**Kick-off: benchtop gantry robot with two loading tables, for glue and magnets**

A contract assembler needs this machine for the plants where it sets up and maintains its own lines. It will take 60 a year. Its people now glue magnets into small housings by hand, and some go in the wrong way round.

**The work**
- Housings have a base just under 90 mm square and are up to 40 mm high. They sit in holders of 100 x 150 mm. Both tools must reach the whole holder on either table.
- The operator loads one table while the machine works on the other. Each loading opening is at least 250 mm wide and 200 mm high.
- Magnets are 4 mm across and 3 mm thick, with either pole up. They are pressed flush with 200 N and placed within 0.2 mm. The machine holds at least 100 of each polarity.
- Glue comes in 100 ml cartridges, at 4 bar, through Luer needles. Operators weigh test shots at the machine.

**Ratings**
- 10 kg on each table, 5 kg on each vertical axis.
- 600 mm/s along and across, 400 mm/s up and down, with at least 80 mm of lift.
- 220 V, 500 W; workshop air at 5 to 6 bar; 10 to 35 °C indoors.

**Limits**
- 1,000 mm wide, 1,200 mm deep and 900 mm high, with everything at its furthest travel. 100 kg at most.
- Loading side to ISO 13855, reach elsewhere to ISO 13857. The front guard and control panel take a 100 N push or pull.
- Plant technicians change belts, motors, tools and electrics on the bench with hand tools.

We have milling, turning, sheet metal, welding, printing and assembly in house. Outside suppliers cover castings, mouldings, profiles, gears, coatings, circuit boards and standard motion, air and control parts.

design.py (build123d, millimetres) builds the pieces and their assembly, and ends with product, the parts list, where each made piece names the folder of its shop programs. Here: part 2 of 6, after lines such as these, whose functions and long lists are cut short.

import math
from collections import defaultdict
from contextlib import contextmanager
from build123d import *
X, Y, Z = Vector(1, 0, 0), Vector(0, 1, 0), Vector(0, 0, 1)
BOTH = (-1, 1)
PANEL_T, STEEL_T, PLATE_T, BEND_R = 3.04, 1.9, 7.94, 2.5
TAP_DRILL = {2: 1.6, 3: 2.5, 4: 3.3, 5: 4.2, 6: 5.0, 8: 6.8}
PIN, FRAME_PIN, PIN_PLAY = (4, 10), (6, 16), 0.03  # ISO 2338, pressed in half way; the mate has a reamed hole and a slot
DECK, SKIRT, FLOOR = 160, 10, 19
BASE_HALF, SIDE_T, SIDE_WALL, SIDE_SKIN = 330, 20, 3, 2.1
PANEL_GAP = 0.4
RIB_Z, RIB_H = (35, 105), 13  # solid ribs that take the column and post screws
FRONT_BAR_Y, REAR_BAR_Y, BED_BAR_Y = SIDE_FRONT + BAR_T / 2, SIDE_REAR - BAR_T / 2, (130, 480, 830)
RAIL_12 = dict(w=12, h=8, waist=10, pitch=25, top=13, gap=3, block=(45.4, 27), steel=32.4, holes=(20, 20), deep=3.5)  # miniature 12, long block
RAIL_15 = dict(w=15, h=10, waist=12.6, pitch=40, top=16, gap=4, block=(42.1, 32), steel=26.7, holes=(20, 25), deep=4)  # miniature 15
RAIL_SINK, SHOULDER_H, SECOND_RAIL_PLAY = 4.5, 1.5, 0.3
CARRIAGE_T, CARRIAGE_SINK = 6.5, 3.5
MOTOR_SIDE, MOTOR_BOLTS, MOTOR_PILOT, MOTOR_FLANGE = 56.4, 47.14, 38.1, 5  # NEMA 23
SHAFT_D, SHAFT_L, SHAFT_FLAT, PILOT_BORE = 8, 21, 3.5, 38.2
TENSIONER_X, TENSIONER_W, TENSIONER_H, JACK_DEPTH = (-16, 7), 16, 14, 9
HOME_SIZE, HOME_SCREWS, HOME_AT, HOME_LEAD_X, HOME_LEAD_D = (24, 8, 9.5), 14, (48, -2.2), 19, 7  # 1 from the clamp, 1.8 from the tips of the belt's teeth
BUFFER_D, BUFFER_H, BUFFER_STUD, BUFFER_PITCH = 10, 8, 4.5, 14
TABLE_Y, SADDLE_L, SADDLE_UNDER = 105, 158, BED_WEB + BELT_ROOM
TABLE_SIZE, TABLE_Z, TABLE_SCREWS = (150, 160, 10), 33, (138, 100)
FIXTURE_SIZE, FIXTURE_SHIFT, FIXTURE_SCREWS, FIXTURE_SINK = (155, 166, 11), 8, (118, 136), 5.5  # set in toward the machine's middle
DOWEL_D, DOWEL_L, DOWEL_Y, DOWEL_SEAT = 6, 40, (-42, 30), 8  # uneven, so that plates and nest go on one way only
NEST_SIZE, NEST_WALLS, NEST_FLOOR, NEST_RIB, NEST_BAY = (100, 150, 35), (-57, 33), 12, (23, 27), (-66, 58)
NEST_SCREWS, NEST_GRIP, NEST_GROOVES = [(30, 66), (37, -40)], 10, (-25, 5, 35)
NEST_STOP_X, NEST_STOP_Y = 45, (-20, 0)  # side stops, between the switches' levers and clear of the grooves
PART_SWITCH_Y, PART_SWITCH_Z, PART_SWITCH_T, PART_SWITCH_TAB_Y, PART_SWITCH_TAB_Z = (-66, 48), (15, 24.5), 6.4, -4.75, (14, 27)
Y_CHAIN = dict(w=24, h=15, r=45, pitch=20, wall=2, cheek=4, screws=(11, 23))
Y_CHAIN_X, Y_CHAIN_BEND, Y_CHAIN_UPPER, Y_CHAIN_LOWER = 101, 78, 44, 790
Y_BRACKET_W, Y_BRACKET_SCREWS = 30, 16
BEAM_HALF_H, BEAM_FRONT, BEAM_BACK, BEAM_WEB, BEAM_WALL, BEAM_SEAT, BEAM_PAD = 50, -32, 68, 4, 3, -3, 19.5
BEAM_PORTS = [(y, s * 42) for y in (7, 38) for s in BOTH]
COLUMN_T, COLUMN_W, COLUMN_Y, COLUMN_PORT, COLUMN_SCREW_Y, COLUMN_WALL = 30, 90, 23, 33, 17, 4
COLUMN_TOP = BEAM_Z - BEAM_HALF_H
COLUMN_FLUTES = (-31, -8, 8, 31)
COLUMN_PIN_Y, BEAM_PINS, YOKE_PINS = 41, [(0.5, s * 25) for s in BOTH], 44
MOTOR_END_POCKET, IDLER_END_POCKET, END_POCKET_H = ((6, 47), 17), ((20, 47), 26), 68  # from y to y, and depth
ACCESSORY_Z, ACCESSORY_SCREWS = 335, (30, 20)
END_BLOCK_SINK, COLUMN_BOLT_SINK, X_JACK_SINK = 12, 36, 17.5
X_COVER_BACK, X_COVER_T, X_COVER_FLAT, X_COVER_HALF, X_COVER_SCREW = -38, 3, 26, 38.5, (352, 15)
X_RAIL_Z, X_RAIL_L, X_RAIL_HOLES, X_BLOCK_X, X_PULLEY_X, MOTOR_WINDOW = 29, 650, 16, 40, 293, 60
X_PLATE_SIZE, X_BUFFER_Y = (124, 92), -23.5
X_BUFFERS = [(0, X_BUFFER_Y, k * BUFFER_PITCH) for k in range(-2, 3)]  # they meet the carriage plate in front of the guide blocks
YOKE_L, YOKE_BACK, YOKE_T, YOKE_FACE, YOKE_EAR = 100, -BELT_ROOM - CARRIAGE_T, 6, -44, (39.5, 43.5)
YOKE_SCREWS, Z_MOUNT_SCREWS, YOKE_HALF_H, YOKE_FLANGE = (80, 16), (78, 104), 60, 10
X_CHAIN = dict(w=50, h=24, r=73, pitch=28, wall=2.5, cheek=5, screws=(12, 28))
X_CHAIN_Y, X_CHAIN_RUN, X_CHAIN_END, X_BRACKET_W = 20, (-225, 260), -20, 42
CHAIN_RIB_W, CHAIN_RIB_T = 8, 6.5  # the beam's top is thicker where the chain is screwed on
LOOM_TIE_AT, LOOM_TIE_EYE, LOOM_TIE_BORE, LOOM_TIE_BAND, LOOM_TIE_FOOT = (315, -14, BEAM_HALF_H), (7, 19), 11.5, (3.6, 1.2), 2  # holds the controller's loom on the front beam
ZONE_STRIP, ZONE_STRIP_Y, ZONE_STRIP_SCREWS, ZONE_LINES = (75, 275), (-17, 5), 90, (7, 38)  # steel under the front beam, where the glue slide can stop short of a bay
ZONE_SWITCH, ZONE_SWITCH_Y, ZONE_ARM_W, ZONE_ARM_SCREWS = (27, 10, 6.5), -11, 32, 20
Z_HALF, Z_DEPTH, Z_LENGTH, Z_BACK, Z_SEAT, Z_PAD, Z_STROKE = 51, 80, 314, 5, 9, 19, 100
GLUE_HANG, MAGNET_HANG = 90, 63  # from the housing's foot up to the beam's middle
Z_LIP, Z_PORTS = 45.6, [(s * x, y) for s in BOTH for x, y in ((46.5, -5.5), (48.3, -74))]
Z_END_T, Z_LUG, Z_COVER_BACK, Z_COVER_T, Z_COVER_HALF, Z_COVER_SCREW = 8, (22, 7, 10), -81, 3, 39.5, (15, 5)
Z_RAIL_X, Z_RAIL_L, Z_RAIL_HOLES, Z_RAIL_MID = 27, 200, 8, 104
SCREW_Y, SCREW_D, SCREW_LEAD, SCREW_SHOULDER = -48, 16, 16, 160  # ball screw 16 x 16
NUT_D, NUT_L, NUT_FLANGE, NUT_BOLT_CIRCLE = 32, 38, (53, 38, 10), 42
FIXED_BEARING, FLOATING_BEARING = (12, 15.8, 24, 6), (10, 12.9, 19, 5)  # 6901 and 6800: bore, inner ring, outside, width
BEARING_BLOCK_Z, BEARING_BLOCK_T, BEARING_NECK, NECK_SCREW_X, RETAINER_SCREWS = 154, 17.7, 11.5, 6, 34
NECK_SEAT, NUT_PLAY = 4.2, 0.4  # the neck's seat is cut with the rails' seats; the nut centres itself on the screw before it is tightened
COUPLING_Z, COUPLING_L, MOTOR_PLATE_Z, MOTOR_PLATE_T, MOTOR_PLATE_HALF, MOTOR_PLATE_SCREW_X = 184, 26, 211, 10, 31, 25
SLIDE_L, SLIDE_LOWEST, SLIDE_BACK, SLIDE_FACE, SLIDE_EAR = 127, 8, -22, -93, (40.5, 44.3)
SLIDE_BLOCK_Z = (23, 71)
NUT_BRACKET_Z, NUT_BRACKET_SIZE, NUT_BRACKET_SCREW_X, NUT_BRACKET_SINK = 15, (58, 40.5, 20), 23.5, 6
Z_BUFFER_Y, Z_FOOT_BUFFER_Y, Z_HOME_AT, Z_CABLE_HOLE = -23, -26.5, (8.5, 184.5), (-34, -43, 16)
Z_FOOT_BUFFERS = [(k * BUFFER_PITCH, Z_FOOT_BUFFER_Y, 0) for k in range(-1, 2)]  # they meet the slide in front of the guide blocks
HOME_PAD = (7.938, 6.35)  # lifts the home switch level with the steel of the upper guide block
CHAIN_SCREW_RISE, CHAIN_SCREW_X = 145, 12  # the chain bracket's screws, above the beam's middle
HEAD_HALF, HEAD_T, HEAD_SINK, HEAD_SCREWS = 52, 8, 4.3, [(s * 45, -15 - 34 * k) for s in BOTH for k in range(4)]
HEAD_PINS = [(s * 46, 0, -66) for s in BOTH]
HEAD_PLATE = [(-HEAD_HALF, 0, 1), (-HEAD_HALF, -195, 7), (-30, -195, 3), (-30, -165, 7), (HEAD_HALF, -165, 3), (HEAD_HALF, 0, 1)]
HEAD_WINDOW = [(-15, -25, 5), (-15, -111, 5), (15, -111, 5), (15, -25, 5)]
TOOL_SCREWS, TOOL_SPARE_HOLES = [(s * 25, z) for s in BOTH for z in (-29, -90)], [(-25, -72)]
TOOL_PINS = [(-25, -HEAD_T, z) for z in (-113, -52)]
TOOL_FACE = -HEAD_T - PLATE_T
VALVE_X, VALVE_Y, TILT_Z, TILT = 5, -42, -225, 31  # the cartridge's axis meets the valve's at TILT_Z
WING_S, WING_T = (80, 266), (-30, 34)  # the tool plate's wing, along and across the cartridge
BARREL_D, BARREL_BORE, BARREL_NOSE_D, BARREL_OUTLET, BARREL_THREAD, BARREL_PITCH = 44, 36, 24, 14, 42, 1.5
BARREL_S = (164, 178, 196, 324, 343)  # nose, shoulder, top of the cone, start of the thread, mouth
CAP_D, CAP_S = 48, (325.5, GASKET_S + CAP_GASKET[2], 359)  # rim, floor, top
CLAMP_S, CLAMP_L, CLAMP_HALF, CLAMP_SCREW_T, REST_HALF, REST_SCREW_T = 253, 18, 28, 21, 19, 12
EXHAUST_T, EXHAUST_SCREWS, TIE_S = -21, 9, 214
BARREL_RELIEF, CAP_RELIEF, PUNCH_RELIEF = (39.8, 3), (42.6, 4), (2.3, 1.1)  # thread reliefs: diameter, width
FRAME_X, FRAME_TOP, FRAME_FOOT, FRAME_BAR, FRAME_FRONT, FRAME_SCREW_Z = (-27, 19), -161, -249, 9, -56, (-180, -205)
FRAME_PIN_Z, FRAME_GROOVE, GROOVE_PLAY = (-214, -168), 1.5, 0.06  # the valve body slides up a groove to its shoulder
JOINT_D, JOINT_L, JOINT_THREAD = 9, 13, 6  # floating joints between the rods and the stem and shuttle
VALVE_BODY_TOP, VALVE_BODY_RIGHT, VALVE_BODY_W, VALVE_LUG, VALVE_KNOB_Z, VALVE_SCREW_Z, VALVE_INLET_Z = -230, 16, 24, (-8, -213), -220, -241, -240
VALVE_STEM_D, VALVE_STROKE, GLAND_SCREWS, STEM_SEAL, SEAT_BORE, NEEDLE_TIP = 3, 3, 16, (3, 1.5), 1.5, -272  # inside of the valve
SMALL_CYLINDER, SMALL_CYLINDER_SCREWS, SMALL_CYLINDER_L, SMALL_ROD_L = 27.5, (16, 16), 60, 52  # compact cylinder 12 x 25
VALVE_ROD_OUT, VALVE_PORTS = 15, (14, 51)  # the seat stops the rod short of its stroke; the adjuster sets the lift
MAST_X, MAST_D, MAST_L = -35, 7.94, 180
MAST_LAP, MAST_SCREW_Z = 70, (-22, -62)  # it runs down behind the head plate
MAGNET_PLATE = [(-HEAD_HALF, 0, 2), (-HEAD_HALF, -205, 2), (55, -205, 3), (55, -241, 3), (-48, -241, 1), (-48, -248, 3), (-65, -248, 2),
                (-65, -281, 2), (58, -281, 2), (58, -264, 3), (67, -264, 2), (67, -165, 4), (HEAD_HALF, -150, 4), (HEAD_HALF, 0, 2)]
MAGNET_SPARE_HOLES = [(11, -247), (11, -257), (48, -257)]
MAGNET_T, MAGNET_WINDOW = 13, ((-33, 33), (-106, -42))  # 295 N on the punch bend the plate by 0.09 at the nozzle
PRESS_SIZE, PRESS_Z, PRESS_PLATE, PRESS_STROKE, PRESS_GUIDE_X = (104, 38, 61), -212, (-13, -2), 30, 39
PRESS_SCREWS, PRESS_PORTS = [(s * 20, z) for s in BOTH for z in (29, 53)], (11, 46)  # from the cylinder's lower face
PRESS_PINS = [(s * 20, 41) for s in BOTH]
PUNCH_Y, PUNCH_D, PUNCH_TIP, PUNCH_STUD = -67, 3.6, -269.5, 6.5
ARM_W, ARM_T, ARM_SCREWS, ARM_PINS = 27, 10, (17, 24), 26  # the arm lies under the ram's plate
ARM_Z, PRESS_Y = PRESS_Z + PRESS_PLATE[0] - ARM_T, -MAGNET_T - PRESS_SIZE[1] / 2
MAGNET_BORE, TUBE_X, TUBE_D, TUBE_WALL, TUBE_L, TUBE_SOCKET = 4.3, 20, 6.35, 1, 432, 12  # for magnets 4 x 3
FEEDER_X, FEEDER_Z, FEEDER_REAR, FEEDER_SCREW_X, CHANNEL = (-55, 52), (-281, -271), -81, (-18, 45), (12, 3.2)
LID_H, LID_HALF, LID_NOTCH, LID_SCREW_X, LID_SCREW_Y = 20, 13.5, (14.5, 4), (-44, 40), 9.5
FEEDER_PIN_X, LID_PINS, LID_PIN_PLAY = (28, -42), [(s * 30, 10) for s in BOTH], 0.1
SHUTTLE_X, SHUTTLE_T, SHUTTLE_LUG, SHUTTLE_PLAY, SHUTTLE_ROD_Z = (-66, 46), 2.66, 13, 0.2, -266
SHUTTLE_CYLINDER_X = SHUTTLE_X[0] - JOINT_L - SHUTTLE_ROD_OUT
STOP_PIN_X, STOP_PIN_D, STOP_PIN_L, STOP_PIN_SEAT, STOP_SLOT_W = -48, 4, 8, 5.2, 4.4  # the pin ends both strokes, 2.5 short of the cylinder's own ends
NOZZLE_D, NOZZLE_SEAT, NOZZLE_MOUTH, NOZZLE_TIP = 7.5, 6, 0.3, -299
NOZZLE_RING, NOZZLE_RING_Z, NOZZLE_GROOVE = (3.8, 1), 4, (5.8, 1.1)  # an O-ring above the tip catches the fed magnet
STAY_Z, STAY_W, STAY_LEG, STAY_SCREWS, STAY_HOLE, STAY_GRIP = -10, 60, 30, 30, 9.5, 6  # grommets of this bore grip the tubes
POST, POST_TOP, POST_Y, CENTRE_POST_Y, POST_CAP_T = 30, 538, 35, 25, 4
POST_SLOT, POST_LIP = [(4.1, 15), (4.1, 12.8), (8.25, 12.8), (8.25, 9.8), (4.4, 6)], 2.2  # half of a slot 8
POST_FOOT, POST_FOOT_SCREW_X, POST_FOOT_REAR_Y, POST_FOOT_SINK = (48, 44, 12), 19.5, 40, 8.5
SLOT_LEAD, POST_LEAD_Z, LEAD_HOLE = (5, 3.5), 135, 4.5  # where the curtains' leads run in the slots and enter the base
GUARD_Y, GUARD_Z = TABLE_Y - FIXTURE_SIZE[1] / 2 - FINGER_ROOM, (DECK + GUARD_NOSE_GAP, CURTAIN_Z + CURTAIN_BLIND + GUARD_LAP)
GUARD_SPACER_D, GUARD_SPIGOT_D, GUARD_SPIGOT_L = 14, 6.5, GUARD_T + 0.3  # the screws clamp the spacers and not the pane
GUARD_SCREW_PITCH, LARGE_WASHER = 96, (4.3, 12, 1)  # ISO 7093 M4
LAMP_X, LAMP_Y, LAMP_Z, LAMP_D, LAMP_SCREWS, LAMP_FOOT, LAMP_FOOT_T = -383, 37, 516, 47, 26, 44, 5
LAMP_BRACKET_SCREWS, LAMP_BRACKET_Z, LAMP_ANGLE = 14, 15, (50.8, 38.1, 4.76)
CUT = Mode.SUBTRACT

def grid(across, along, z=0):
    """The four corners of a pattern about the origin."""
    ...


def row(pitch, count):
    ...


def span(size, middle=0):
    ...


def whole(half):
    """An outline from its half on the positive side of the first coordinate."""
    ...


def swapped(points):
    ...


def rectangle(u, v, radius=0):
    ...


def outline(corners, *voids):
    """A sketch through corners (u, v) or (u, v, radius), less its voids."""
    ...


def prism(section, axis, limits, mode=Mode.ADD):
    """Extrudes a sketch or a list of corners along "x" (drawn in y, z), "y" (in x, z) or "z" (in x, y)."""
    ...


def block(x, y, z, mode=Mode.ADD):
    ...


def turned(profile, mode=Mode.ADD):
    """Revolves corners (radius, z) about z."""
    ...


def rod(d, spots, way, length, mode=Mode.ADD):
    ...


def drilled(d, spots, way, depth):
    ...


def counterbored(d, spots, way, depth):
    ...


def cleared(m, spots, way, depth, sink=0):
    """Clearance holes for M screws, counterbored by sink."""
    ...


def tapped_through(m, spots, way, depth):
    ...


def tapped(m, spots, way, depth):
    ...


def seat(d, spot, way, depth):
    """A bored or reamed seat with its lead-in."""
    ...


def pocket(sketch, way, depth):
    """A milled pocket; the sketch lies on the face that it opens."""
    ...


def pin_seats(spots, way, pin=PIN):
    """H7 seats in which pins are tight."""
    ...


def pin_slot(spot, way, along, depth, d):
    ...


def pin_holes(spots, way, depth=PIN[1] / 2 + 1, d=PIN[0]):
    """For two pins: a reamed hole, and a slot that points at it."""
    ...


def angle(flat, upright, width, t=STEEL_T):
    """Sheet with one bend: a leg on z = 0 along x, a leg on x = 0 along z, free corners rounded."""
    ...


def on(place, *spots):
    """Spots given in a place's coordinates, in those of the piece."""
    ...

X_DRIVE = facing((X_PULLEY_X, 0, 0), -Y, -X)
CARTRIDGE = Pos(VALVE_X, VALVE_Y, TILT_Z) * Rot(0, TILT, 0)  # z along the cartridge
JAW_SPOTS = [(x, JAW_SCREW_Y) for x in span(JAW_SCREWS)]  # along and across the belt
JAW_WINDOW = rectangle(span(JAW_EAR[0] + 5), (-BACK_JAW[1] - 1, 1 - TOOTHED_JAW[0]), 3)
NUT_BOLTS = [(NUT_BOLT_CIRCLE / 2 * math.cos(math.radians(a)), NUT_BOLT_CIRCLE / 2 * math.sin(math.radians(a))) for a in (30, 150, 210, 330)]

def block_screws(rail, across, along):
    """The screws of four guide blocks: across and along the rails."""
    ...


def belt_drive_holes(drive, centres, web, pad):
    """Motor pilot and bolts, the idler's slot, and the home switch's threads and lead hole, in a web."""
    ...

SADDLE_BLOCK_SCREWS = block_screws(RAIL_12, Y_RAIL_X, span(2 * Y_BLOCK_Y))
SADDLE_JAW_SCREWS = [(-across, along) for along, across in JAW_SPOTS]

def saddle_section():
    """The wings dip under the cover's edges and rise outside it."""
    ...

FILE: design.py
def make_saddle():
    with BuildPart() as saddle:
        prism(saddle_section(), "y", span(SADDLE_L))
        pocket(Pos(0, 0, SADDLE_UNDER + CARRIAGE_T) * outline(swapped(JAW_WINDOW)), -Z, CARRIAGE_T)
        cleared(3, [(x, y, SADDLE_UNDER + CARRIAGE_T) for x, y in SADDLE_BLOCK_SCREWS + SADDLE_JAW_SCREWS], -Z, CARRIAGE_T, CARRIAGE_SINK)
        tapped(4, grid(*TABLE_SCREWS, TABLE_Z), -Z, 8)
    return saddle.part


def make_table():
    """The fixture stands toward +x, the chain bracket on the edge at -x. The right table is turned half round, and takes the other two dowel seats."""
    w, l, t = TABLE_SIZE
    with BuildPart() as table:
        prism(rectangle(span(w), span(l), 1), "z", (0, t))
        cleared(4, grid(*TABLE_SCREWS, t), -Z, t, 4.5)
        tapped_through(5, on(Pos(FIXTURE_SHIFT, 0, 0), *grid(*FIXTURE_SCREWS)), Z, t)
        for y in [s * y for s in BOTH for y in DOWEL_Y]:
            seat(DOWEL_D, (FIXTURE_SHIFT, y, t), -Z, DOWEL_SEAT)  # 6 H7, with a shoulder over the knock-out hole
            drilled(TAP_DRILL[5], [(FIXTURE_SHIFT, y, t)], -Z, t)
        tapped(4, [(-w / 2, y, t / 2) for y in span(Y_BRACKET_SCREWS)], X, 9.5)
    return table.part


def fixture_blank(sink):
    w, l, t = FIXTURE_SIZE
    prism(rectangle(span(w), span(l), 2), "z", (0, t))
    cleared(5, grid(*FIXTURE_SCREWS, t), -Z, t, sink)
    drilled(DOWEL_D + 0.1, [(0, y, 0) for y in DOWEL_Y], Z, t)


def make_fixture_base():
    with BuildPart() as base:
        fixture_blank(0)
    return base.part


def make_fixture_plate():
    with BuildPart() as plate:
        fixture_blank(FIXTURE_SINK)
        tapped_through(5, [(s * x, y, 0) for x, y in NEST_SCREWS for s in BOTH], Z, FIXTURE_SIZE[2])
    return plate.part


def make_nest():
    (w, l, h), (rib, rib_top) = NEST_SIZE, NEST_RIB
    with BuildPart() as nest:
        prism(rectangle(span(w), span(l), 1), "z", (0, h))
        block(span(w), NEST_WALLS, (rib_top, h), CUT)
        prism(rectangle(span(2 * rib), NEST_BAY, 4.5), "z", (rib_top, h), CUT)
        for s in BOTH:
            prism(rectangle((s * rib, s * w), NEST_WALLS, 4.5), "z", (NEST_FLOOR, h), CUT)
            tapped(2, [(s * w / 2, y, z) for y in PART_SWITCH_Y for z in PART_SWITCH_Z], X * -s, 6.5)
            block((s * NEST_STOP_X, s * w / 2), NEST_STOP_Y, (0, h))
        for y in NEST_GROOVES:
            block(span(w), span(9, y), (rib_top - 3, h), CUT)
        cleared(5, [(s * x, y, h) for x, y in NEST_SCREWS for s in BOTH], -Z, h, h - NEST_GRIP)
        pin_holes([(0, y, 0) for y in DOWEL_Y], Z, DOWEL_L - DOWEL_SEAT - 2 * FIXTURE_SIZE[2] + 1.5, DOWEL_D)
    return nest.part


Y_BRACKET_DROP = 2 * Y_CHAIN["r"] - Y_CHAIN["h"] - TABLE_Z  # from under the chain's upper run to the table's underside
Y_BRACKET_REACH = Y_CHAIN_X - TABLE_SIZE[0] / 2
Y_CHAIN_EYES = [Y_CHAIN_BEND + Y_CHAIN_UPPER - d - TABLE_Y for d in Y_CHAIN["screws"]]


def make_y_chain_bracket():
    with BuildPart() as bracket:
        angle(Y_BRACKET_REACH + Y_CHAIN["w"] / 2, Y_BRACKET_DROP + 1, Y_BRACKET_W)
        cleared(3, [(Y_BRACKET_REACH, y, 0) for y in Y_CHAIN_EYES], Z, STEEL_T)
        cleared(4, [(0, y, Y_BRACKET_DROP - TABLE_SIZE[2] / 2) for y in span(Y_BRACKET_SCREWS)], X, STEEL_T)
    return bracket.part


# ======== Gantries


def column_section():
    """x = 0 is the face on the base."""
    mid, end, boss = COLUMN_T / 2, COLUMN_W / 2 - 3, COLUMN_PORT - 7
    void = [(end, COLUMN_WALL, 1), (end, mid - 7, 1), (boss, mid - 7, 4), (boss, mid + 7, 4), (end, mid + 7, 1), (end, COLUMN_T - 3, 1)]
    flutes = [(x, y + dy) for y in COLUMN_FLUTES[::-1] for x, dy in ((0, 1), (0.8, 0), (0, -1))]
    return outline(rectangle((0, COLUMN_T), span(COLUMN_W), 1.5) + flutes, swapped(whole(void)))


def make_column():
    with BuildPart() as column:
        prism(column_section(), "z", (SKIRT, COLUMN_TOP))
        cleared(8, [(COLUMN_T, s * COLUMN_SCREW_Y, z) for s in BOTH for z in RIB_Z], -X, COLUMN_T, COLUMN_T - COLUMN_WALL)
        tapped(8, [(COLUMN_T / 2, s * COLUMN_PORT, COLUMN_TOP) for s in BOTH], -Z, 18)
        pin_holes([(0, 0, z) for z in RIB_Z[::-1]], X, COLUMN_WALL, FRAME_PIN[0])
        pin_seats([(COLUMN_T / 2, COLUMN_PIN_Y, COLUMN_TOP)], -Z)
        tapped_through(3, [(COLUMN_T, y, ACCESSORY_Z + z) for y, z, _ in grid(*ACCESSORY_SCREWS)], -X, COLUMN_WALL)
    return column.part


X_SHOULDERS = (-X_RAIL_Z - RAIL_15["w"] / 2, X_RAIL_Z + RAIL_15["w"] / 2 + SECOND_RAIL_PLAY)
X_RAIL_SCREWS = [(x, s * X_RAIL_Z) for s in BOTH for x in row(RAIL_15["pitch"], X_RAIL_HOLES)]
X_CHAIN_ANCHORS = [X_CHAIN_RUN[0] + d for d in X_CHAIN["screws"]]
BEAM_WINDOW = rectangle(span(MOTOR_WINDOW, -X_PULLEY_X), span(MOTOR_WINDOW), 4.5)
X_HOME_EXIT = X_PULLEY_X - HOME_LEAD_X, BEAM_BACK, -HOME_AT[1]
ZONE_STRIPS = [Pos(-s * sum(ZONE_STRIP) / 2, y, -BEAM_HALF_H) for s, y in zip(BOTH, ZONE_LINES)]  # for the left and the right bay
ZONE_SCREWS = [(x, 0, 0) for x in row(ZONE_STRIP_SCREWS, 3)]


def beam_section():
    """An open channel for rails and belt in front of a closed box for the motor."""
    top, inside, ridge = BEAM_HALF_H, BEAM_HALF_H - BEAM_WALL, BEAM_SEAT - SHOULDER_H

    def half(shoulder):
        return [(top, BEAM_BACK, 1.5), (top, BEAM_FRONT, 1.5), (inside, BEAM_FRONT, 1), (inside, ridge),
                (shoulder, ridge), (shoulder, BEAM_SEAT), (BEAM_PAD, BEAM_SEAT), (BEAM_PAD, 0)]

    box = [(36.5, BEAM_WEB, 1), (36.5, 12.5, 4), (inside, 12.5, 1), (inside, 32.5, 1), (36.5, 32.5, 4), (36.5, 43.5, 4), (inside, 43.5, 1), (inside, BEAM_BACK - 2.5, 1)]
    front, back = span(CHAIN_RIB_W, X_CHAIN_Y)
    rib = [(inside, front, 1), (top - CHAIN_RIB_T, front, 1), (top - CHAIN_RIB_T, back, 1), (inside, back, 1)]
    return outline(swapped(half(X_SHOULDERS[1]) + whole(half(-X_SHOULDERS[0]))[8:]), swapped(box[:3] + rib + whole(box)[3:]))


def make_beam():
    with BuildPart() as beam:
        prism(beam_section(), "x", span(2 * BASE_HALF))
        tapped_through(3, [(x, BEAM_SEAT, z) for x, z in X_RAIL_SCREWS], Y, BEAM_WEB - BEAM_SEAT)
        belt_drive_holes(X_DRIVE, 2 * X_PULLEY_X, BEAM_WEB, -BEAM_SEAT)
        prism(BEAM_WINDOW, "y", (BEAM_BACK - BEAM_WALL, BEAM_BACK), CUT)
        drilled(HOME_LEAD_D, [X_HOME_EXIT], -Y, BEAM_WALL)
        tapped_through(4, [(x, X_CHAIN_Y, BEAM_HALF_H) for x in X_CHAIN_ANCHORS], -Z, CHAIN_RIB_T)
        tapped_through(3, [LOOM_TIE_AT], -Z, BEAM_WALL)
        tapped(3, [p for strip in ZONE_STRIPS for p in on(strip, *ZONE_SCREWS)], Z, 7)
        for s in BOTH:
            tapped(6, [(s * BASE_HALF, y, z) for y, z in BEAM_PORTS], X * -s, 14)
            pin_seats([(s * BASE_HALF, y, z) for y, z in BEAM_PINS], X * -s)
    return beam.part


def end_block(hand, hollow, depth):
    """Closes the beam and stands on the column; x = 0 is the beam's end."""
    outer, inward = hand * COLUMN_T, X * -hand
    prism(swapped(whole([(BEAM_HALF_H, BEAM_BACK, 1.5), (BEAM_HALF_H, BEAM_FRONT, 1.5), (X_COVER_HALF - 2, BEAM_FRONT, 9), (X_COVER_FLAT - 1, X_COVER_BACK)])), "x", sorted((0, outer)))
    cleared(6, [(outer, y, z) for y, z in BEAM_PORTS], inward, COLUMN_T, END_BLOCK_SINK)
    cleared(8, [(outer / 2, COLUMN_Y + s * COLUMN_PORT, BEAM_HALF_H) for s in BOTH], -Z, 2 * BEAM_HALF_H, COLUMN_BOLT_SINK)
    tapped(4, [(hand * (X_COVER_SCREW[0] - BASE_HALF), X_COVER_BACK, s * X_COVER_SCREW[1]) for s in BOTH], Y, 8.5)
    tapped(3, X_BUFFERS, -inward, BUFFER_STUD + 1)
    pin_holes([(0, y, z) for y, z in BEAM_PINS], -inward)
    pocket(Plane.YZ * outline(rectangle(hollow, span(END_POCKET_H), 7)), -inward, depth)


def make_motor_end_block():
    with BuildPart() as end:
        end_block(-1, *MOTOR_END_POCKET)
        seat(PIN[0] + PIN_PLAY, (-COLUMN_T / 2, COLUMN_Y - COLUMN_PIN_Y, -BEAM_HALF_H), Z, 6)
        tapped(4, [(-COLUMN_T, y, LAMP_BRACKET_Z) for y in span(LAMP_BRACKET_SCREWS, LAMP_Y)], X, 9.5)
    return end.part


def make_idler_end_block():
    with BuildPart() as end:
        end_block(1, *IDLER_END_POCKET)
        pin_slot((COLUMN_T / 2, COLUMN_Y + COLUMN_PIN_Y, -BEAM_HALF_H), Z, X, 6, PIN[0])
        cleared(4, [(COLUMN_T, BEAM_WEB + JACK_DEPTH, 0)], -X, COLUMN_T, X_JACK_SINK)
    return end.part


def x_cover_section():
    front = X_COVER_BACK - X_COVER_T
    return outline(swapped(whole([(X_COVER_FLAT + 1, front, 10), (X_COVER_HALF, -35.7, 1), (X_COVER_HALF, -33, 0.5), (X_COVER_FLAT, X_COVER_BACK)])))


def make_x_cover():
    with BuildPart() as cover:
        prism(x_cover_section(), "x", span(2 * (BASE_HALF + COLUMN_T)))
        drilled(5.2, [(x, X_COVER_BACK, z) for x, z, _ in grid(2 * X_COVER_SCREW[0], 2 * X_COVER_SCREW[1])], -Y, X_COVER_T)
    return cover.part


X_BLOCK_SCREWS = swapped(block_screws(RAIL_15, X_RAIL_Z, span(2 * X_BLOCK_X)))
X_JAW_SCREWS = [(along, -across) for along, across in JAW_SPOTS]


def make_x_carriage_plate():
    with BuildPart() as plate:
        prism(outline(rectangle(span(X_PLATE_SIZE[0]), span(X_PLATE_SIZE[1]), 2), JAW_WINDOW), "y", (0, CARRIAGE_T))
        cleared(3, [(x, 0, z) for x, z in X_BLOCK_SCREWS + X_JAW_SCREWS], Y, CARRIAGE_T, CARRIAGE_SINK)
        tapped_through(5, [(x, 0, z) for x, z, _ in grid(*YOKE_SCREWS)], Y, CARRIAGE_T)
        pin_seats([(x, 0, 0) for x in span(YOKE_PINS)], Y)
    return plate.part

def yoke_section():
    """Its ears come out above and below the beam's cover; its flanges carry the Z housing."""
    (inner, outer), back = YOKE_EAR, YOKE_FACE + YOKE_FLANGE
    return outline(swapped(whole([(outer, YOKE_BACK, 1), (outer, back, 0.4), (YOKE_HALF_H, back, 1), (YOKE_HALF_H, YOKE_FACE), (inner, YOKE_FACE), (inner, YOKE_BACK - YOKE_T, 0.8)])))


Z_MOUNT_PINS = [(0, YOKE_FACE, z) for z in span(Z_MOUNT_SCREWS[1])]
ZONE_ARM_SPOTS = [(x, YOKE_FACE + YOKE_FLANGE / 2, -YOKE_HALF_H) for x in span(ZONE_ARM_SCREWS)]
ZONE_SWITCHES = [Pos(0, y + ZONE_SWITCH_Y, -YOKE_HALF_H) for y in ZONE_LINES]


def make_yoke():
    with BuildPart() as yoke:
        prism(yoke_section(), "x", span(YOKE_L))
        cleared(5, [(x, YOKE_BACK, z) for x, z, _ in grid(*YOKE_SCREWS)], -Y, YOKE_T)
        pin_holes([(x, YOKE_BACK, 0) for x in span(YOKE_PINS)], -Y, YOKE_T)
        tapped_through(4, [(x, YOKE_FACE, z) for x, z, _ in grid(*Z_MOUNT_SCREWS)], Y, YOKE_FLANGE)
        pin_seats(Z_MOUNT_PINS, Y)
        tapped(4, ZONE_ARM_SPOTS, Z, 8)
    return yoke.part


def make_zone_arm():
    """Hangs under the glue carriage, and carries the two zone switches under their strips"""
    with BuildPart() as arm:
        prism(rectangle(span(ZONE_ARM_W), (YOKE_FACE + PANEL_GAP, ZONE_LINES[1] - 3), 2), "z", (-YOKE_HALF_H - PANEL_T, -YOKE_HALF_H))
        cleared(4, ZONE_ARM_SPOTS, -Z, PANEL_T)
        tapped_through(3, [p for switch in ZONE_SWITCHES for p in on(switch, *[(x, 0, 0) for x in span(HOME_SCREWS)])], -Z, PANEL_T)
    return arm.part


def make_zone_strip():
    with BuildPart() as strip:
        prism(rectangle(span(ZONE_STRIP[1] - ZONE_STRIP[0]), ZONE_STRIP_Y, 1), "z", (-STEEL_T, 0))
        cleared(3, ZONE_SCREWS, -Z, STEEL_T)
    return strip.part


X_CHAIN_SHELF = BEAM_HALF_H + 2 * X_CHAIN["r"] - X_CHAIN["h"]  # under the upper run, above the beam's middle
X_CHAIN_EYES = [X_CHAIN_END + d for d in X_CHAIN["screws"]]


def make_x_chain_bracket():
    reach, drop = X_CHAIN_Y - YOKE_FACE, X_CHAIN_SHELF - CHAIN_SCREW_RISE
    with BuildPart() as bracket:
        angle(reach + X_CHAIN["w"] / 2, drop + 8, X_BRACKET_W)
        cleared(4, [(reach, y, 0) for y in X_CHAIN_EYES], Z, STEEL_T)
        cleared(4, [(0, s * CHAIN_SCREW_X, drop) for s in BOTH], X, STEEL_T)
    return bracket.part


# ======== Z axes

Z_SHOULDERS = (-Z_RAIL_X - RAIL_12["w"] / 2 - SECOND_RAIL_PLAY, Z_RAIL_X + RAIL_12["w"] / 2)
Z_RAIL_SCREWS = [(s * Z_RAIL_X, Z_RAIL_MID + z) for s in BOTH for z in row(RAIL_12["pitch"], Z_RAIL_HOLES)]
NECK_SCREWS = [(s * NECK_SCREW_X, 0, BEARING_BLOCK_Z + BEARING_BLOCK_T / 2) for s in BOTH]
MOTOR_PLATE_SCREWS = [(s * MOTOR_PLATE_SCREW_X, 0, MOTOR_PLATE_Z + MOTOR_PLATE_T / 2) for s in BOTH]
Z_RIDGE = Z_SEAT + SHOULDER_H


def z_housing_section():
    def half(shoulder):
        return [(Z_HALF, 0, 2), (Z_HALF, -Z_DEPTH, 2), (Z_LIP, -Z_DEPTH, 1), (Z_LIP, -69, 1), (48, -66), (48, -Z_RIDGE, 1),
                (shoulder, -Z_RIDGE), (shoulder, -Z_SEAT), (Z_PAD, -Z_SEAT), (Z_PAD, -Z_BACK)]

    flutes = [(x + dx, y) for x in (-34, -17, 17, 34) for dx, y in ((-1, 0), (0, -0.8), (1, 0))]
    return outline(half(Z_SHOULDERS[1]) + whole(half(-Z_SHOULDERS[0]))[10:] + flutes)


def make_z_housing():
    with BuildPart() as housing:
        prism(z_housing_section(), "z", (0, Z_LENGTH))
        tapped(3, [(x, -Z_SEAT, z) for x, z in Z_RAIL_SCREWS], Y, 5.5)
        for hang in (GLUE_HANG, MAGNET_HANG):
            cleared(4, [(x, -Z_RIDGE, hang + z) for x, z, _ in grid(*Z_MOUNT_SCREWS)], Y, Z_RIDGE, HEAD_SINK)
            pin_holes([(0, 0, hang + z) for _, _, z in Z_MOUNT_PINS], -Y, Z_BACK)
            tapped_through(4, [(s * CHAIN_SCREW_X, 0, hang + CHAIN_SCREW_RISE) for s in BOTH], -Y, Z_BACK)
        cleared(5, NECK_SCREWS, -Y, Z_BACK)
        pocket(Plane.XZ.offset(Z_BACK) * outline(rectangle(span(2 * BEARING_NECK + GROOVE_PLAY), span(BEARING_BLOCK_T + 9, NECK_SCREWS[0][2]), 4.2)), Y, Z_BACK - NECK_SEAT)
        cleared(4, MOTOR_PLATE_SCREWS, -Y, Z_SEAT)
        tapped_through(3, [(Z_HOME_AT[0], 0, z) for z in span(HOME_SCREWS, Z_HOME_AT[1])], -Y, Z_BACK)
        for z, way in ((0, Z), (Z_LENGTH, -Z)):
            tapped(3, [(x, y, z) for x, y in Z_PORTS], way, 9)
    return housing.part


def z_end(inward):
    """A plate on the housing's end, with a lug for the cover; inward is 1 at the foot and -1 at the top."""
    half, thick, high = Z_LUG
    prism(whole([(Z_HALF, 0, 2), (Z_HALF, -Z_DEPTH, 2), (Z_COVER_HALF - 4, Z_COVER_BACK - Z_COVER_T)]), "z", sorted((0, -inward * Z_END_T)))
    block((-half, half), (Z_COVER_BACK, Z_COVER_BACK + thick), (0, inward * high))
    cleared(3, [(x, y, 0) for x, y in Z_PORTS], Z * -inward, Z_END_T)
    tapped_through(4, [(s * Z_COVER_SCREW[0], Z_COVER_BACK, inward * Z_COVER_SCREW[1]) for s in BOTH], Y, thick)


def make_z_cap():
    with BuildPart() as cap:
        z_end(-1)
        drilled(Z_CABLE_HOLE[2], [(*Z_CABLE_HOLE[:2], 0)], Z, Z_END_T)
    return cap.part


def make_z_foot():
    with BuildPart() as foot:
        z_end(1)
        seat(FLOATING_BEARING[2], (0, SCREW_Y, 0), -Z, FLOATING_BEARING[3] + 0.5)  # 6800, H7
        drilled(14, [(0, SCREW_Y, 0)], -Z, Z_END_T)
        tapped_through(3, Z_FOOT_BUFFERS, -Z, Z_END_T)
    return foot.part


Z_COVER_SCREWS = [(s * Z_COVER_SCREW[0], z) for s in BOTH for z in (Z_COVER_SCREW[1], Z_LENGTH - Z_COVER_SCREW[1])]


def z_cover_section():
    return outline(whole([(Z_COVER_HALF - 4, Z_COVER_BACK - Z_COVER_T, 5), (Z_COVER_HALF, Z_COVER_BACK - 1.5, 1), (Z_COVER_HALF, -76, 1), (Z_COVER_HALF - 2.5, -76, 1), (Z_COVER_HALF - 2.5, Z_COVER_BACK, 1)]))


def make_z_cover():
    with BuildPart() as cover:
        prism(z_cover_section(), "z", (PANEL_GAP, Z_LENGTH - PANEL_GAP))
        drilled(5.2, [(x, Z_COVER_BACK, z) for x, z in Z_COVER_SCREWS], -Y, Z_COVER_T)
    return cover.part


def make_z_motor_plate():
    """Origin on the screw's axis"""
    back = -Z_SEAT - SCREW_Y
    with BuildPart() as plate:
        prism(whole([(MOTOR_PLATE_HALF, back), (MOTOR_PLATE_HALF, -29, 4)]), "z", (0, MOTOR_PLATE_T))
        seat(PILOT_BORE, (0, 0, MOTOR_PLATE_T), -Z, MOTOR_PLATE_T)  # NEMA 23
        tapped_through(4, grid(MOTOR_BOLTS, MOTOR_BOLTS), Z, MOTOR_PLATE_T)
        tapped(4, [(s * MOTOR_PLATE_SCREW_X, back, MOTOR_PLATE_T / 2) for s in BOTH], -Y, 8.5)
    return plate.part


def make_bearing_housing():
    """Holds the ball screw's fixed pair of bearings; its neck passes through the slide's notch"""
    back, top = -NECK_SEAT - SCREW_Y, BEARING_BLOCK_T
    with BuildPart() as housing:
        prism(whole([(BEARING_NECK, back), (BEARING_NECK, 16, 7), (18, 9, 4), (18, -22, 6)]), "z", (0, top))
        seat(FIXED_BEARING[2], (0, 0, top), -Z, BEARING_BLOCK_Z + top - SCREW_SHOULDER)  # two 6901, H7; they stand 0.3 proud for the retainer
        drilled(20.5, [(0, 0, 0)], Z, top)
        tapped(3, [(0, y, top) for y in span(RETAINER_SCREWS)], -Z, 7)
        tapped(3, [(0, Z_BUFFER_Y - SCREW_Y, 0)], Z, BUFFER_STUD + 1)
        tapped(5, [(s * NECK_SCREW_X, back, top / 2) for s in BOTH], -Y, 9)
    return housing.part


def make_bearing_retainer():
    with BuildPart() as retainer:
        prism(rectangle(span(30), span(RETAINER_SCREWS + 9), 14), "z", (0, STEEL_T))
        drilled(21, [(0, 0, 0)], Z, STEEL_T)
        cleared(3, [(0, y, 0) for y in span(RETAINER_SCREWS)], Z, STEEL_T)
    return retainer.part


SLIDE_BLOCK_SCREWS = block_screws(RAIL_12, Z_RAIL_X, SLIDE_BLOCK_Z)
SLIDE_FLOOR = SLIDE_BACK - CARRIAGE_T
SLIDE_NOTCH = whole([(12.5, 38, 6.5), (12.5, 96), (32.5, 96, 6.5), (32.5, SLIDE_L + 8, 6.5)])  # clears bearing housing and motor plate


def z_slide_section():
    inner, outer = SLIDE_EAR
    return outline(whole([(outer, SLIDE_BACK), (outer, SLIDE_FACE + 12, 0.5), (HEAD_HALF, SLIDE_FACE + 12, 1), (HEAD_HALF, SLIDE_FACE), (inner, SLIDE_FACE), (inner, SLIDE_FLOOR)]))


def make_z_slide():
    with BuildPart() as slide:
        prism(z_slide_section(), "z", (0, SLIDE_L))
        prism(SLIDE_NOTCH, "y", (SLIDE_FLOOR, SLIDE_BACK), CUT)
        cleared(3, [(x, SLIDE_FLOOR, z) for x, z in SLIDE_BLOCK_SCREWS], Y, CARRIAGE_T, CARRIAGE_SINK)
        tapped_through(4, [(s * NUT_BRACKET_SCREW_X, SLIDE_FLOOR, NUT_BRACKET_Z + NUT_BRACKET_SIZE[2] / 2) for s in BOTH], Y, CARRIAGE_T)
        tapped(4, [(x, SLIDE_FACE, SLIDE_L + z) for x, z in HEAD_SCREWS], Y, 7.5)
        pin_seats(on(Pos(0, SLIDE_FACE, SLIDE_L), *HEAD_PINS), Y)
    return slide.part


def make_nut_bracket():
    """Origin on the screw's axis, on the nut's flange"""
    (w, l, t), back = NUT_BRACKET_SIZE, SLIDE_FLOOR - SCREW_Y
    with BuildPart() as bracket:
        prism(rectangle(span(w), (back - l, back), 1), "z", (0, t))
        seat(NUT_D + NUT_PLAY, (0, 0, 0), Z, t)
        tapped_through(4, [(x, y, 0) for x, y in NUT_BOLTS], Z, t)
        cleared(4, [(s * NUT_BRACKET_SCREW_X, back - l, t / 2) for s in BOTH], Y, l, NUT_BRACKET_SINK)
    return bracket.part


def make_home_switch_pad():
    with BuildPart() as pad:
        block(span(HOME_SIZE[0]), span(HOME_PAD[0]), span(HOME_PAD[1]))
        cleared(3, [(x, 0, HOME_PAD[1] / 2) for x in span(HOME_SCREWS)], -Z, HOME_PAD[1])
    return pad.part


# ======== Glue head


def make_head_plate():
    with BuildPart() as plate:
        prism(outline(HEAD_PLATE, HEAD_WINDOW), "y", (-HEAD_T, 0))
        cleared(4, [(x, -HEAD_T, z) for x, z in HEAD_SCREWS], Y, HEAD_T, HEAD_SINK)
        tapped_through(4, [(x, 0, z) for x, z in TOOL_SCREWS], -Y, HEAD_T)
        cleared(3, [(MAST_X, -HEAD_T, z) for z in MAST_SCREW_Z], Y, HEAD_T, CARRIAGE_SINK)
        pin_holes(HEAD_PINS, -Y)
        pin_holes(TOOL_PINS, Y)
    return plate.part


REST_S = (BARREL_S[0] + BARREL_S[1]) / 2
HOLDER_SCREWS = on(CARTRIDGE, *[(s * t, -HEAD_T - VALVE_Y, at) for t, at in ((CLAMP_SCREW_T, CLAMP_S), (REST_SCREW_T, REST_S)) for s in BOTH])
FRAME_SCREWS = [(FRAME_X[0] + FRAME_BAR / 2, -HEAD_T, z) for z in FRAME_SCREW_Z]
FRAME_PINS = [(FRAME_X[0] + FRAME_BAR / 2, TOOL_FACE, z) for z in FRAME_PIN_Z]


def make_tool_plate():
    """Carries the valve on its tip and the cartridge on its leaning wing."""
    wing = [(p.X, p.Z, 4) for p in on(CARTRIDGE, (-21, 0, WING_S[0]), (WING_T[1], 0, WING_S[0]), (WING_T[1], 0, WING_S[1] - 24),
                                      (WING_T[1] - 12, 0, WING_S[1]), (WING_T[0], 0, WING_S[1]), (WING_T[0], 0, 170))]
    with BuildPart() as plate:
        prism(outline([(-34, 0, 2), (-34, -220, 3), (-17, -220, 3), *wing, (34, wing[-1][1], 4), (34, 0, 2)], HEAD_WINDOW), "y", (TOOL_FACE, -HEAD_T))
        cleared(4, [(x, -HEAD_T, z) for x, z in TOOL_SCREWS + TOOL_SPARE_HOLES] + HOLDER_SCREWS + FRAME_SCREWS, -Y, PLATE_T)
        pin_seats(TOOL_PINS, -Y)
        drilled(TAP_DRILL[4], TOOL_PINS, -Y, PLATE_T)  # knock-out holes
        pin_seats(FRAME_PINS, Y)
    return plate.part


HOLDER_BACK = TOOL_FACE - VALVE_Y  # from the cartridge's axis to the tool plate


def make_barrel_clamp():
    """Two thumb screws press the barrel into its bore."""
    with BuildPart() as clamp:
        prism([(-CLAMP_HALF, HOLDER_BACK), (-CLAMP_HALF, -CLAMP_HALF, 2), (CLAMP_HALF, -CLAMP_HALF, 20), (CLAMP_HALF, HOLDER_BACK)], "z", span(CLAMP_L))
        seat(BARREL_D + 0.2, (0, 0, CLAMP_L / 2), -Z, CLAMP_L)
        tapped(4, [(s * CLAMP_SCREW_T, HOLDER_BACK, 0) for s in BOTH], -Y, 9.5)
        tapped_through(5, [(0, -CLAMP_HALF, 0)], Y, 10)
        tapped_through(5, [(CLAMP_HALF, 0, 0)], -X, 10)
        tapped(3, [(EXHAUST_T, -CLAMP_HALF, z) for z in span(EXHAUST_SCREWS)], Y, 8)
    return clamp.part


def make_barrel_rest():
    length = BARREL_S[1] - BARREL_S[0]
    with BuildPart() as rest:
        prism(whole([(REST_HALF, HOLDER_BACK), (REST_HALF, -REST_HALF, 10)]), "z", span(length))
        seat(BARREL_NOSE_D + 0.5, (0, 0, length / 2), -Z, length)
        tapped(4, [(s * REST_SCREW_T, HOLDER_BACK, 0) for s in BOTH], -Y, 9.5)
    return rest.part


def relief(size, crest, shoulder, way):
    """The groove between a thread and its shoulder, from the thread's side; way is 1 where the thread lies above it."""
    d, width = size
    return [(crest, shoulder + way * width), (d / 2, shoulder + way * width), (d / 2, shoulder)]


def barrel_profile():
    """The outside, from the mouth to the nose; the thread is M42 x 1.5."""
    nose, shoulder, cone, thread, mouth = [s - BARREL_S[0] for s in BARREL_S]
    r, crest, tip = BARREL_D / 2, BARREL_THREAD / 2, BARREL_NOSE_D / 2
    return [(crest - 1, mouth), (crest, mouth - 1), *relief(BARREL_RELIEF, crest, thread, 1), (r, thread), (r, cone), (tip + 4, shoulder), (tip, shoulder), (tip, nose + 1), (tip - 1, nose)]


def make_barrel():
    length = BARREL_S[4] - BARREL_S[0]
    with BuildPart() as barrel:
        turned([(0, length), *barrel_profile(), (0, 0)])
        drilled(BARREL_BORE, [(0, 0, length)], -Z, BARREL_S[4] - BARREL_S[2])
        drilled(BARREL_OUTLET, [(0, 0, 0)], Z, length)
    return barrel.part


def cap_profile():
    top = CAP_S[2] - CAP_S[0]
    return [(CAP_D / 2 - 1.5, top), (CAP_D / 2, top - 1.5), (CAP_D / 2, 0.5), (CAP_D / 2 - 0.5, 0)]


def make_barrel_cap():
    top = CAP_S[2] - CAP_S[0]
    with BuildPart() as cap:
        turned([(0, top), *cap_profile(), (0, 0)])
        drilled(BARREL_THREAD, [(0, 0, 0)], Z, CAP_S[1] - CAP_S[0])
        drilled(CAP_RELIEF[0], [(0, 0, CAP_S[1] - CAP_S[0])], -Z, CAP_RELIEF[1])
        tapped_through(5, [(0, 0, 0)], Z, top)  # air port
    return cap.part


def make_valve_frame():
    (left, right), half, shoulder = FRAME_X, (VALVE_BODY_W + GROOVE_PLAY) / 2, VALVE_LUG[1]
    groove = whole([(half + 0.6, FRAME_FOOT - 5, 2.1), (half + 0.6, FRAME_FOOT), (half, FRAME_FOOT + 2), (half, shoulder + 3, 2.1), (half - 4.6, shoulder + 3, 2.1), (half - 4.6, shoulder)])
    with BuildPart() as frame:
        prism([(left, FRAME_FOOT), (left + FRAME_BAR, FRAME_FOOT), (left + FRAME_BAR, FRAME_TOP - FRAME_BAR, 6.5), (right, FRAME_TOP - FRAME_BAR), (right, FRAME_TOP), (left, FRAME_TOP, 1)],
              "y", (FRAME_FRONT, TOOL_FACE))
        drilled(7, [(VALVE_X, VALVE_Y, FRAME_TOP)], -Z, FRAME_BAR)
        cleared(4, on(Pos(VALVE_X, VALVE_Y, FRAME_TOP), *grid(*SMALL_CYLINDER_SCREWS)), -Z, FRAME_BAR)
        cleared(4, [(left, VALVE_Y, z) for z in (VALVE_KNOB_Z, VALVE_SCREW_Z)], X, FRAME_BAR)
        tapped(4, [(x, TOOL_FACE, z) for x, _, z in FRAME_SCREWS], -Y, 9.5)
        pin_holes(FRAME_PINS, -Y)
        pocket(Pos(left + FRAME_BAR, VALVE_Y, 0) * (Plane.YZ * outline(groove)), -X, FRAME_GROOVE)
    return frame.part


def make_valve_body():
    """Glue enters from the right and leaves downward past the stem's cone."""
    left, (lug, lug_top) = FRAME_X[0] + FRAME_BAR - FRAME_GROOVE, VALVE_LUG
    with BuildPart() as body:
        prism([(left, FRAME_FOOT), (VALVE_BODY_RIGHT, FRAME_FOOT), (VALVE_BODY_RIGHT, VALVE_BODY_TOP), (lug, VALVE_BODY_TOP), (lug, lug_top), (left, lug_top)], "y", span(VALVE_BODY_W, VALVE_Y))
        drilled(VALVE_STEM_D + 0.2, [(VALVE_X, VALVE_Y, FRAME_FOOT)], Z, VALVE_BODY_TOP - FRAME_FOOT)  # the stem floats: its O-ring and the seat centre it
        counterbored(5.5, [(VALVE_X, VALVE_Y, VALVE_BODY_TOP)], -Z, 1.9)  # O-ring 3 x 1.5
        drilled(TAP_DRILL[5], [(VALVE_X, VALVE_Y, FRAME_FOOT)], Z, 12)
        tapped(5, [(VALVE_X, VALVE_Y, FRAME_FOOT)], Z, 5.5)
        drilled(2.2, [(VALVE_BODY_RIGHT, VALVE_Y, VALVE_INLET_Z)], -X, VALVE_BODY_RIGHT - VALVE_X)
        tapped(5, [(VALVE_BODY_RIGHT, VALVE_Y, VALVE_INLET_Z)], -X, 5.2)
        tapped(3, [(VALVE_X, y, VALVE_BODY_TOP) for y in span(GLAND_SCREWS, VALVE_Y)], -Z, 7)
        tapped_through(4, [(left, VALVE_Y, VALVE_KNOB_Z)], X, lug - left)
        tapped(4, [(left, VALVE_Y, VALVE_SCREW_Z)], X, 13.5)
    return body.part


def make_valve_gland():
    with BuildPart() as gland:
        prism(rectangle(span(12), span(VALVE_BODY_W), 2), "z", (0, STEEL_T))
        cleared(3, [(0, y, 0) for y in (*span(GLAND_SCREWS), 0)], Z, STEEL_T)
    return gland.part


VALVE_SEAT_Z = FRAME_FOOT + 4  # the top of the Luer adapter's bore
STEM_THREAD = 6


def stem_profile():
    """z = 0 on the seat, which the 90 degree cone closes."""
    r, top = VALVE_STEM_D / 2, FRAME_TOP - VALVE_ROD_OUT - JOINT_L + STEM_THREAD - VALVE_SEAT_Z
    return [(r - 0.4, top), (r, top - 0.4), (r, r - SEAT_BORE / 2), (0.4, 0.4 - SEAT_BORE / 2)]


def solid_of(profile):
    with BuildPart() as piece:
        turned([(0, profile[0][1]), *profile, (0, profile[-1][1])])
    return piece.part


def make_valve_stem():
    return solid_of(stem_profile())


def make_loom_mast():
    with BuildPart() as mast:
        rod(MAST_D, [(0, 0, -MAST_LAP)], Z, MAST_LAP + MAST_L)
        tapped_through(3, [(0, -MAST_D / 2, z) for z in MAST_SCREW_Z], Y, MAST_D)
    return mast.part


# ======== Magnet head

FEEDER_SCREWS = [(x, 0, sum(FEEDER_Z) / 2) for x in FEEDER_SCREW_X]
FEEDER_PINS = [(x, -MAGNET_T, sum(FEEDER_Z) / 2) for x in FEEDER_PIN_X]
PLATE_PINS = [(x, -MAGNET_T, PRESS_Z + z) for x, z in PRESS_PINS]
LID_SCREWS = [(x, s * LID_SCREW_Y) for x in LID_SCREW_X for s in BOTH]
CHANNEL_FLOOR = FEEDER_Z[1] - CHANNEL[1]
SHUTTLE_Z = CHANNEL_FLOOR + SHUTTLE_PLAY / 4
PRESS_BACK = -MAGNET_T - PRESS_SIZE[1]


def make_magnet_plate():
    """Pins set press and feeder to each other, so that the punch lies on the nozzle's axis."""
    with BuildPart() as plate:
        prism(outline(MAGNET_PLATE, rectangle(*MAGNET_WINDOW, 8)), "y", (-MAGNET_T, 0))
        cleared(4, [(x, 0, z) for x, z in HEAD_SCREWS] + FEEDER_SCREWS, -Y, MAGNET_T)
        tapped_through(5, [(x, 0, PRESS_Z + z) for x, z in PRESS_SCREWS], -Y, MAGNET_T)
        tapped_through(4, [(x, 0, z) for x, z in MAGNET_SPARE_HOLES] + [(x, 0, STAY_Z - STAY_LEG + 8) for x in span(STAY_SCREWS)], -Y, MAGNET_T)
        pin_holes(HEAD_PINS, -Y)
        pin_holes(FEEDER_PINS, Y)
        pin_seats(PLATE_PINS, Y)
    return plate.part


def make_feeder():
    """Origin under the nozzle's seat; the shuttle runs in the channel"""
    t, front = FEEDER_Z[1] - FEEDER_Z[0], -MAGNET_T - PUNCH_Y
    with BuildPart() as feeder:
        prism(rectangle(FEEDER_X, (FEEDER_REAR - PUNCH_Y, front), 1), "z", (0, t))
        block(FEEDER_X, span(CHANNEL[0]), (t - CHANNEL[1], t), CUT)
        seat(NOZZLE_SEAT, (0, 0, 0), Z, t - CHANNEL[1])  # 6 H7
        seat(STOP_PIN_D, (STOP_PIN_X, 0, t - CHANNEL[1]), -Z, STOP_PIN_SEAT)  # 4 H7, with a shoulder over the knock-out hole
        drilled(TAP_DRILL[3], [(STOP_PIN_X, 0, 0)], Z, t - CHANNEL[1])
        tapped_through(3, [(x, y, 0) for x, y in LID_SCREWS], Z, t)
        tapped(4, [(x, front, t / 2) for x in FEEDER_SCREW_X], -Y, 9.5)
        pin_seats([(x, front, t / 2) for x in FEEDER_PIN_X], -Y)
        pin_seats([(x, y, t) for x, y in LID_PINS], -Z)
    return feeder.part


def open_slot(x, y, width, depth):
    """In the lid's underside: closed round x, y, and open toward the plate with a flared mouth."""
    r = width / 2
    pocket(Pos(x, 0, 0) * outline(whole([(r, y - r, 1.8), (r, LID_HALF - 1), (r + 0.6, LID_HALF), (r + 0.6, LID_HALF + 4, 1.8)])), Z, depth)


def make_feeder_lid():
    """Holds the two magnet tubes. Its slots slide onto the feeder's pins and past the punch, so it comes off to clear a jam and goes back to its place"""
    with BuildPart() as lid:
        prism(rectangle(FEEDER_X, span(2 * LID_HALF), 1), "z", (0, LID_H))
        block(span(2 * LID_NOTCH[0]), span(2 * LID_HALF), (LID_NOTCH[1], LID_H), CUT)
        drilled(MAGNET_BORE, [(s * TUBE_X, 0, 0) for s in BOTH], Z, LID_H)
        counterbored(6.5, [(s * TUBE_X, 0, LID_H) for s in BOTH], -Z, TUBE_SOCKET)
        cleared(3, [(x, y, 0) for x, y in LID_SCREWS], Z, LID_H)
        open_slot(0, 0, PUNCH_D + 1, LID_NOTCH[1])
        for x, y in LID_PINS:
            open_slot(x, y, PIN[0] + LID_PIN_PLAY, 5.5)
    return lid.part


def make_shuttle():
    """A strip with its lug bent up at x = 0. One pocket fills under a tube while the other stands under the punch"""
    lug, tip = SHUTTLE_X
    with BuildPart() as shuttle:
        angle(tip - lug, SHUTTLE_LUG, CHANNEL[0] - SHUTTLE_PLAY, SHUTTLE_T)
        with BuildSketch(), Locations((STOP_PIN_X + TUBE_X / 2 - lug, 0)):
            SlotOverall(TUBE_X + STOP_PIN_D, STOP_SLOT_W)
        extrude(amount=SHUTTLE_T, mode=CUT)
        drilled(MAGNET_BORE, [(x - lug, 0, 0) for x in (0, TUBE_X)], Z, SHUTTLE_T)
        cleared(3, [(0, 0, SHUTTLE_ROD_Z - SHUTTLE_Z)], X, SHUTTLE_T)
    return shuttle.part


def nozzle_profile():
    """z = 0 at its shoulder; the spigot has 0.03 of play in the feeder, for retaining compound."""
    spigot, r, top, tip = (NOZZLE_SEAT - 0.03) / 2, NOZZLE_D / 2, CHANNEL_FLOOR - FEEDER_Z[0] - 0.1, NOZZLE_TIP - FEEDER_Z[0]
    return [(spigot - 0.15, top), (spigot, top - 0.4), (spigot, 0), (r, 0), (r, tip + 1), (r - 0.5, tip)]


def make_nozzle():
    profile = nozzle_profile()
    with BuildPart() as nozzle:
        turned([(MAGNET_BORE / 2, profile[0][1] - NOZZLE_MOUTH), (MAGNET_BORE / 2 + NOZZLE_MOUTH, profile[0][1]), *profile, (MAGNET_BORE / 2, profile[-1][1])])
        turned(rectangle((0, NOZZLE_GROOVE[0] / 2), span(NOZZLE_GROOVE[1], profile[-1][1] + NOZZLE_RING_Z)), CUT)
    return nozzle.part


def punch_profile():
    """Not magnetic: it pushes the magnet through the nozzle's ring into its pocket, and leaves it there"""
    r, tip = PUNCH_D / 2, PUNCH_TIP - ARM_Z
    return [(1.1, PUNCH_STUD), (1.5, PUNCH_STUD - 0.4), *relief(PUNCH_RELIEF, 1.5, 0, 1), (r, 0), (r, tip + 0.3), (r - 0.3, tip)]


def make_punch():
    return solid_of(punch_profile())


def make_punch_arm():
    """Origin on the punch's shoulder. The ram's plate bears on its top; the rear screws take 170 N between them."""
    middle = PRESS_Y - PUNCH_Y
    with BuildPart() as arm:
        prism(whole([(ARM_W / 2, middle + 18, 2), (ARM_W / 2, PRESS_BACK - PUNCH_Y, 4), (5, -5, 3)]), "z", (0, ARM_T))
        tapped_through(3, [(0, 0, 0)], Z, ARM_T)
        cleared(4, on(Pos(0, middle), *grid(*ARM_SCREWS)), Z, ARM_T)
        pin_seats([(0, y, ARM_T) for y in span(ARM_PINS, middle)], -Z)
    return arm.part


SHUTTLE_BRACKET_Z = FEEDER_Z[1] + LID_H + STEEL_T


def make_shuttle_bracket():
    reach, drop = LID_SCREW_X[0] - SHUTTLE_CYLINDER_X, SHUTTLE_BRACKET_Z - SHUTTLE_ROD_Z
    with BuildPart() as bracket:
        angle(reach + 8, drop + SMALL_CYLINDER / 2, 2 * LID_HALF + 1)
        cleared(3, [(reach, s * LID_SCREW_Y, 0) for s in BOTH], Z, STEEL_T)
        cleared(4, [(0, y, drop + z) for y, z, _ in grid(*SMALL_CYLINDER_SCREWS)], X, STEEL_T)
        drilled(7, [(0, 0, drop)], X, STEEL_T)
    return bracket.part

def make_tube_stay():
    reach = -MAGNET_T - PUNCH_Y
    with BuildPart() as stay:
        angle(reach + 10, STAY_LEG, STAY_W)
        drilled(STAY_HOLE, [(reach, s * TUBE_X, 0) for s in BOTH], Z, STEEL_T)
        cleared(4, [(0, y, STAY_LEG - 8) for y in span(STAY_SCREWS)], X, STEEL_T)
    return stay.part


def make_magnet_tube():
    with BuildPart() as tube:
        turned(rectangle((TUBE_D / 2 - TUBE_WALL, TUBE_D / 2), (0, TUBE_L)))
    return tube.part


# ======== Posts and brackets


def post_section():
    """Stock 30 x 30 profile with four slots 8 and a core hole for M8."""
    face = [(POST / 2, POST / 2, 2), *whole(POST_SLOT)]
    corners = [(c * p[0] - s * p[1], s * p[0] + c * p[1], *p[2:]) for c, s in ((1, 0), (0, 1), (-1, 0), (0, -1)) for p in face]
    with BuildSketch(mode=Mode.PRIVATE) as section:
        add(outline(corners))
        Circle(TAP_DRILL[8] / 2, mode=CUT)
    return section.sketch


POST_SINK = POST / 2 - POST_SLOT[-1][1]


def make_side_post():
    with BuildPart() as post:
        prism(post_section(), "z", (0, POST_TOP - SKIRT))
        cleared(6, [(POST / 2, 0, z - SKIRT) for z in RIB_Z], -X, POST, POST_SINK)  # the heads bear on the core
    return post.part


def make_centre_post():
    with BuildPart() as post:
        prism(post_section(), "z", (0, POST_TOP - DECK - POST_FOOT[2]))
        tapped_through(8, [(0, 0, 0)], Z, 19)
    return post.part


POST_FOOT_SCREWS = [(s * POST_FOOT_SCREW_X, y - CENTRE_POST_Y, POST_FOOT[2]) for y in (FRONT_BAR_Y, POST_FOOT_REAR_Y) for s in BOTH]


def make_post_foot():
    w, l, t = POST_FOOT
    with BuildPart() as foot:
        prism(rectangle(span(w), span(l), 1), "z", (0, t))
        cleared(8, [(0, 0, 0)], Z, t, POST_FOOT_SINK)
        cleared(4, POST_FOOT_SCREWS, -Z, t)
        drilled(LEAD_HOLE, [(s * (POST / 2 - SLOT_LEAD[0]), SLOT_LEAD[1], 0) for s in BOTH], Z, t)
    return foot.part


GUARD_SCREW_Z = [DECK + POST_FOOT[2] + GUARD_SPACER_D / 2 + k * GUARD_SCREW_PITCH for k in range(2)]  # the lower centre spacer rests on the post's foot
GUARD_CENTRE_SPOTS = [(0, 0, z) for z in GUARD_SCREW_Z]
GUARD_END_SPOTS = [(s * (BASE_HALF + POST / 2), 0, z) for s in BOTH for z in GUARD_SCREW_Z]
CENTRE_SPACER_L, SIDE_SPACER_L = (y - POST / 2 - GUARD_Y for y in (CENTRE_POST_Y, POST_Y))
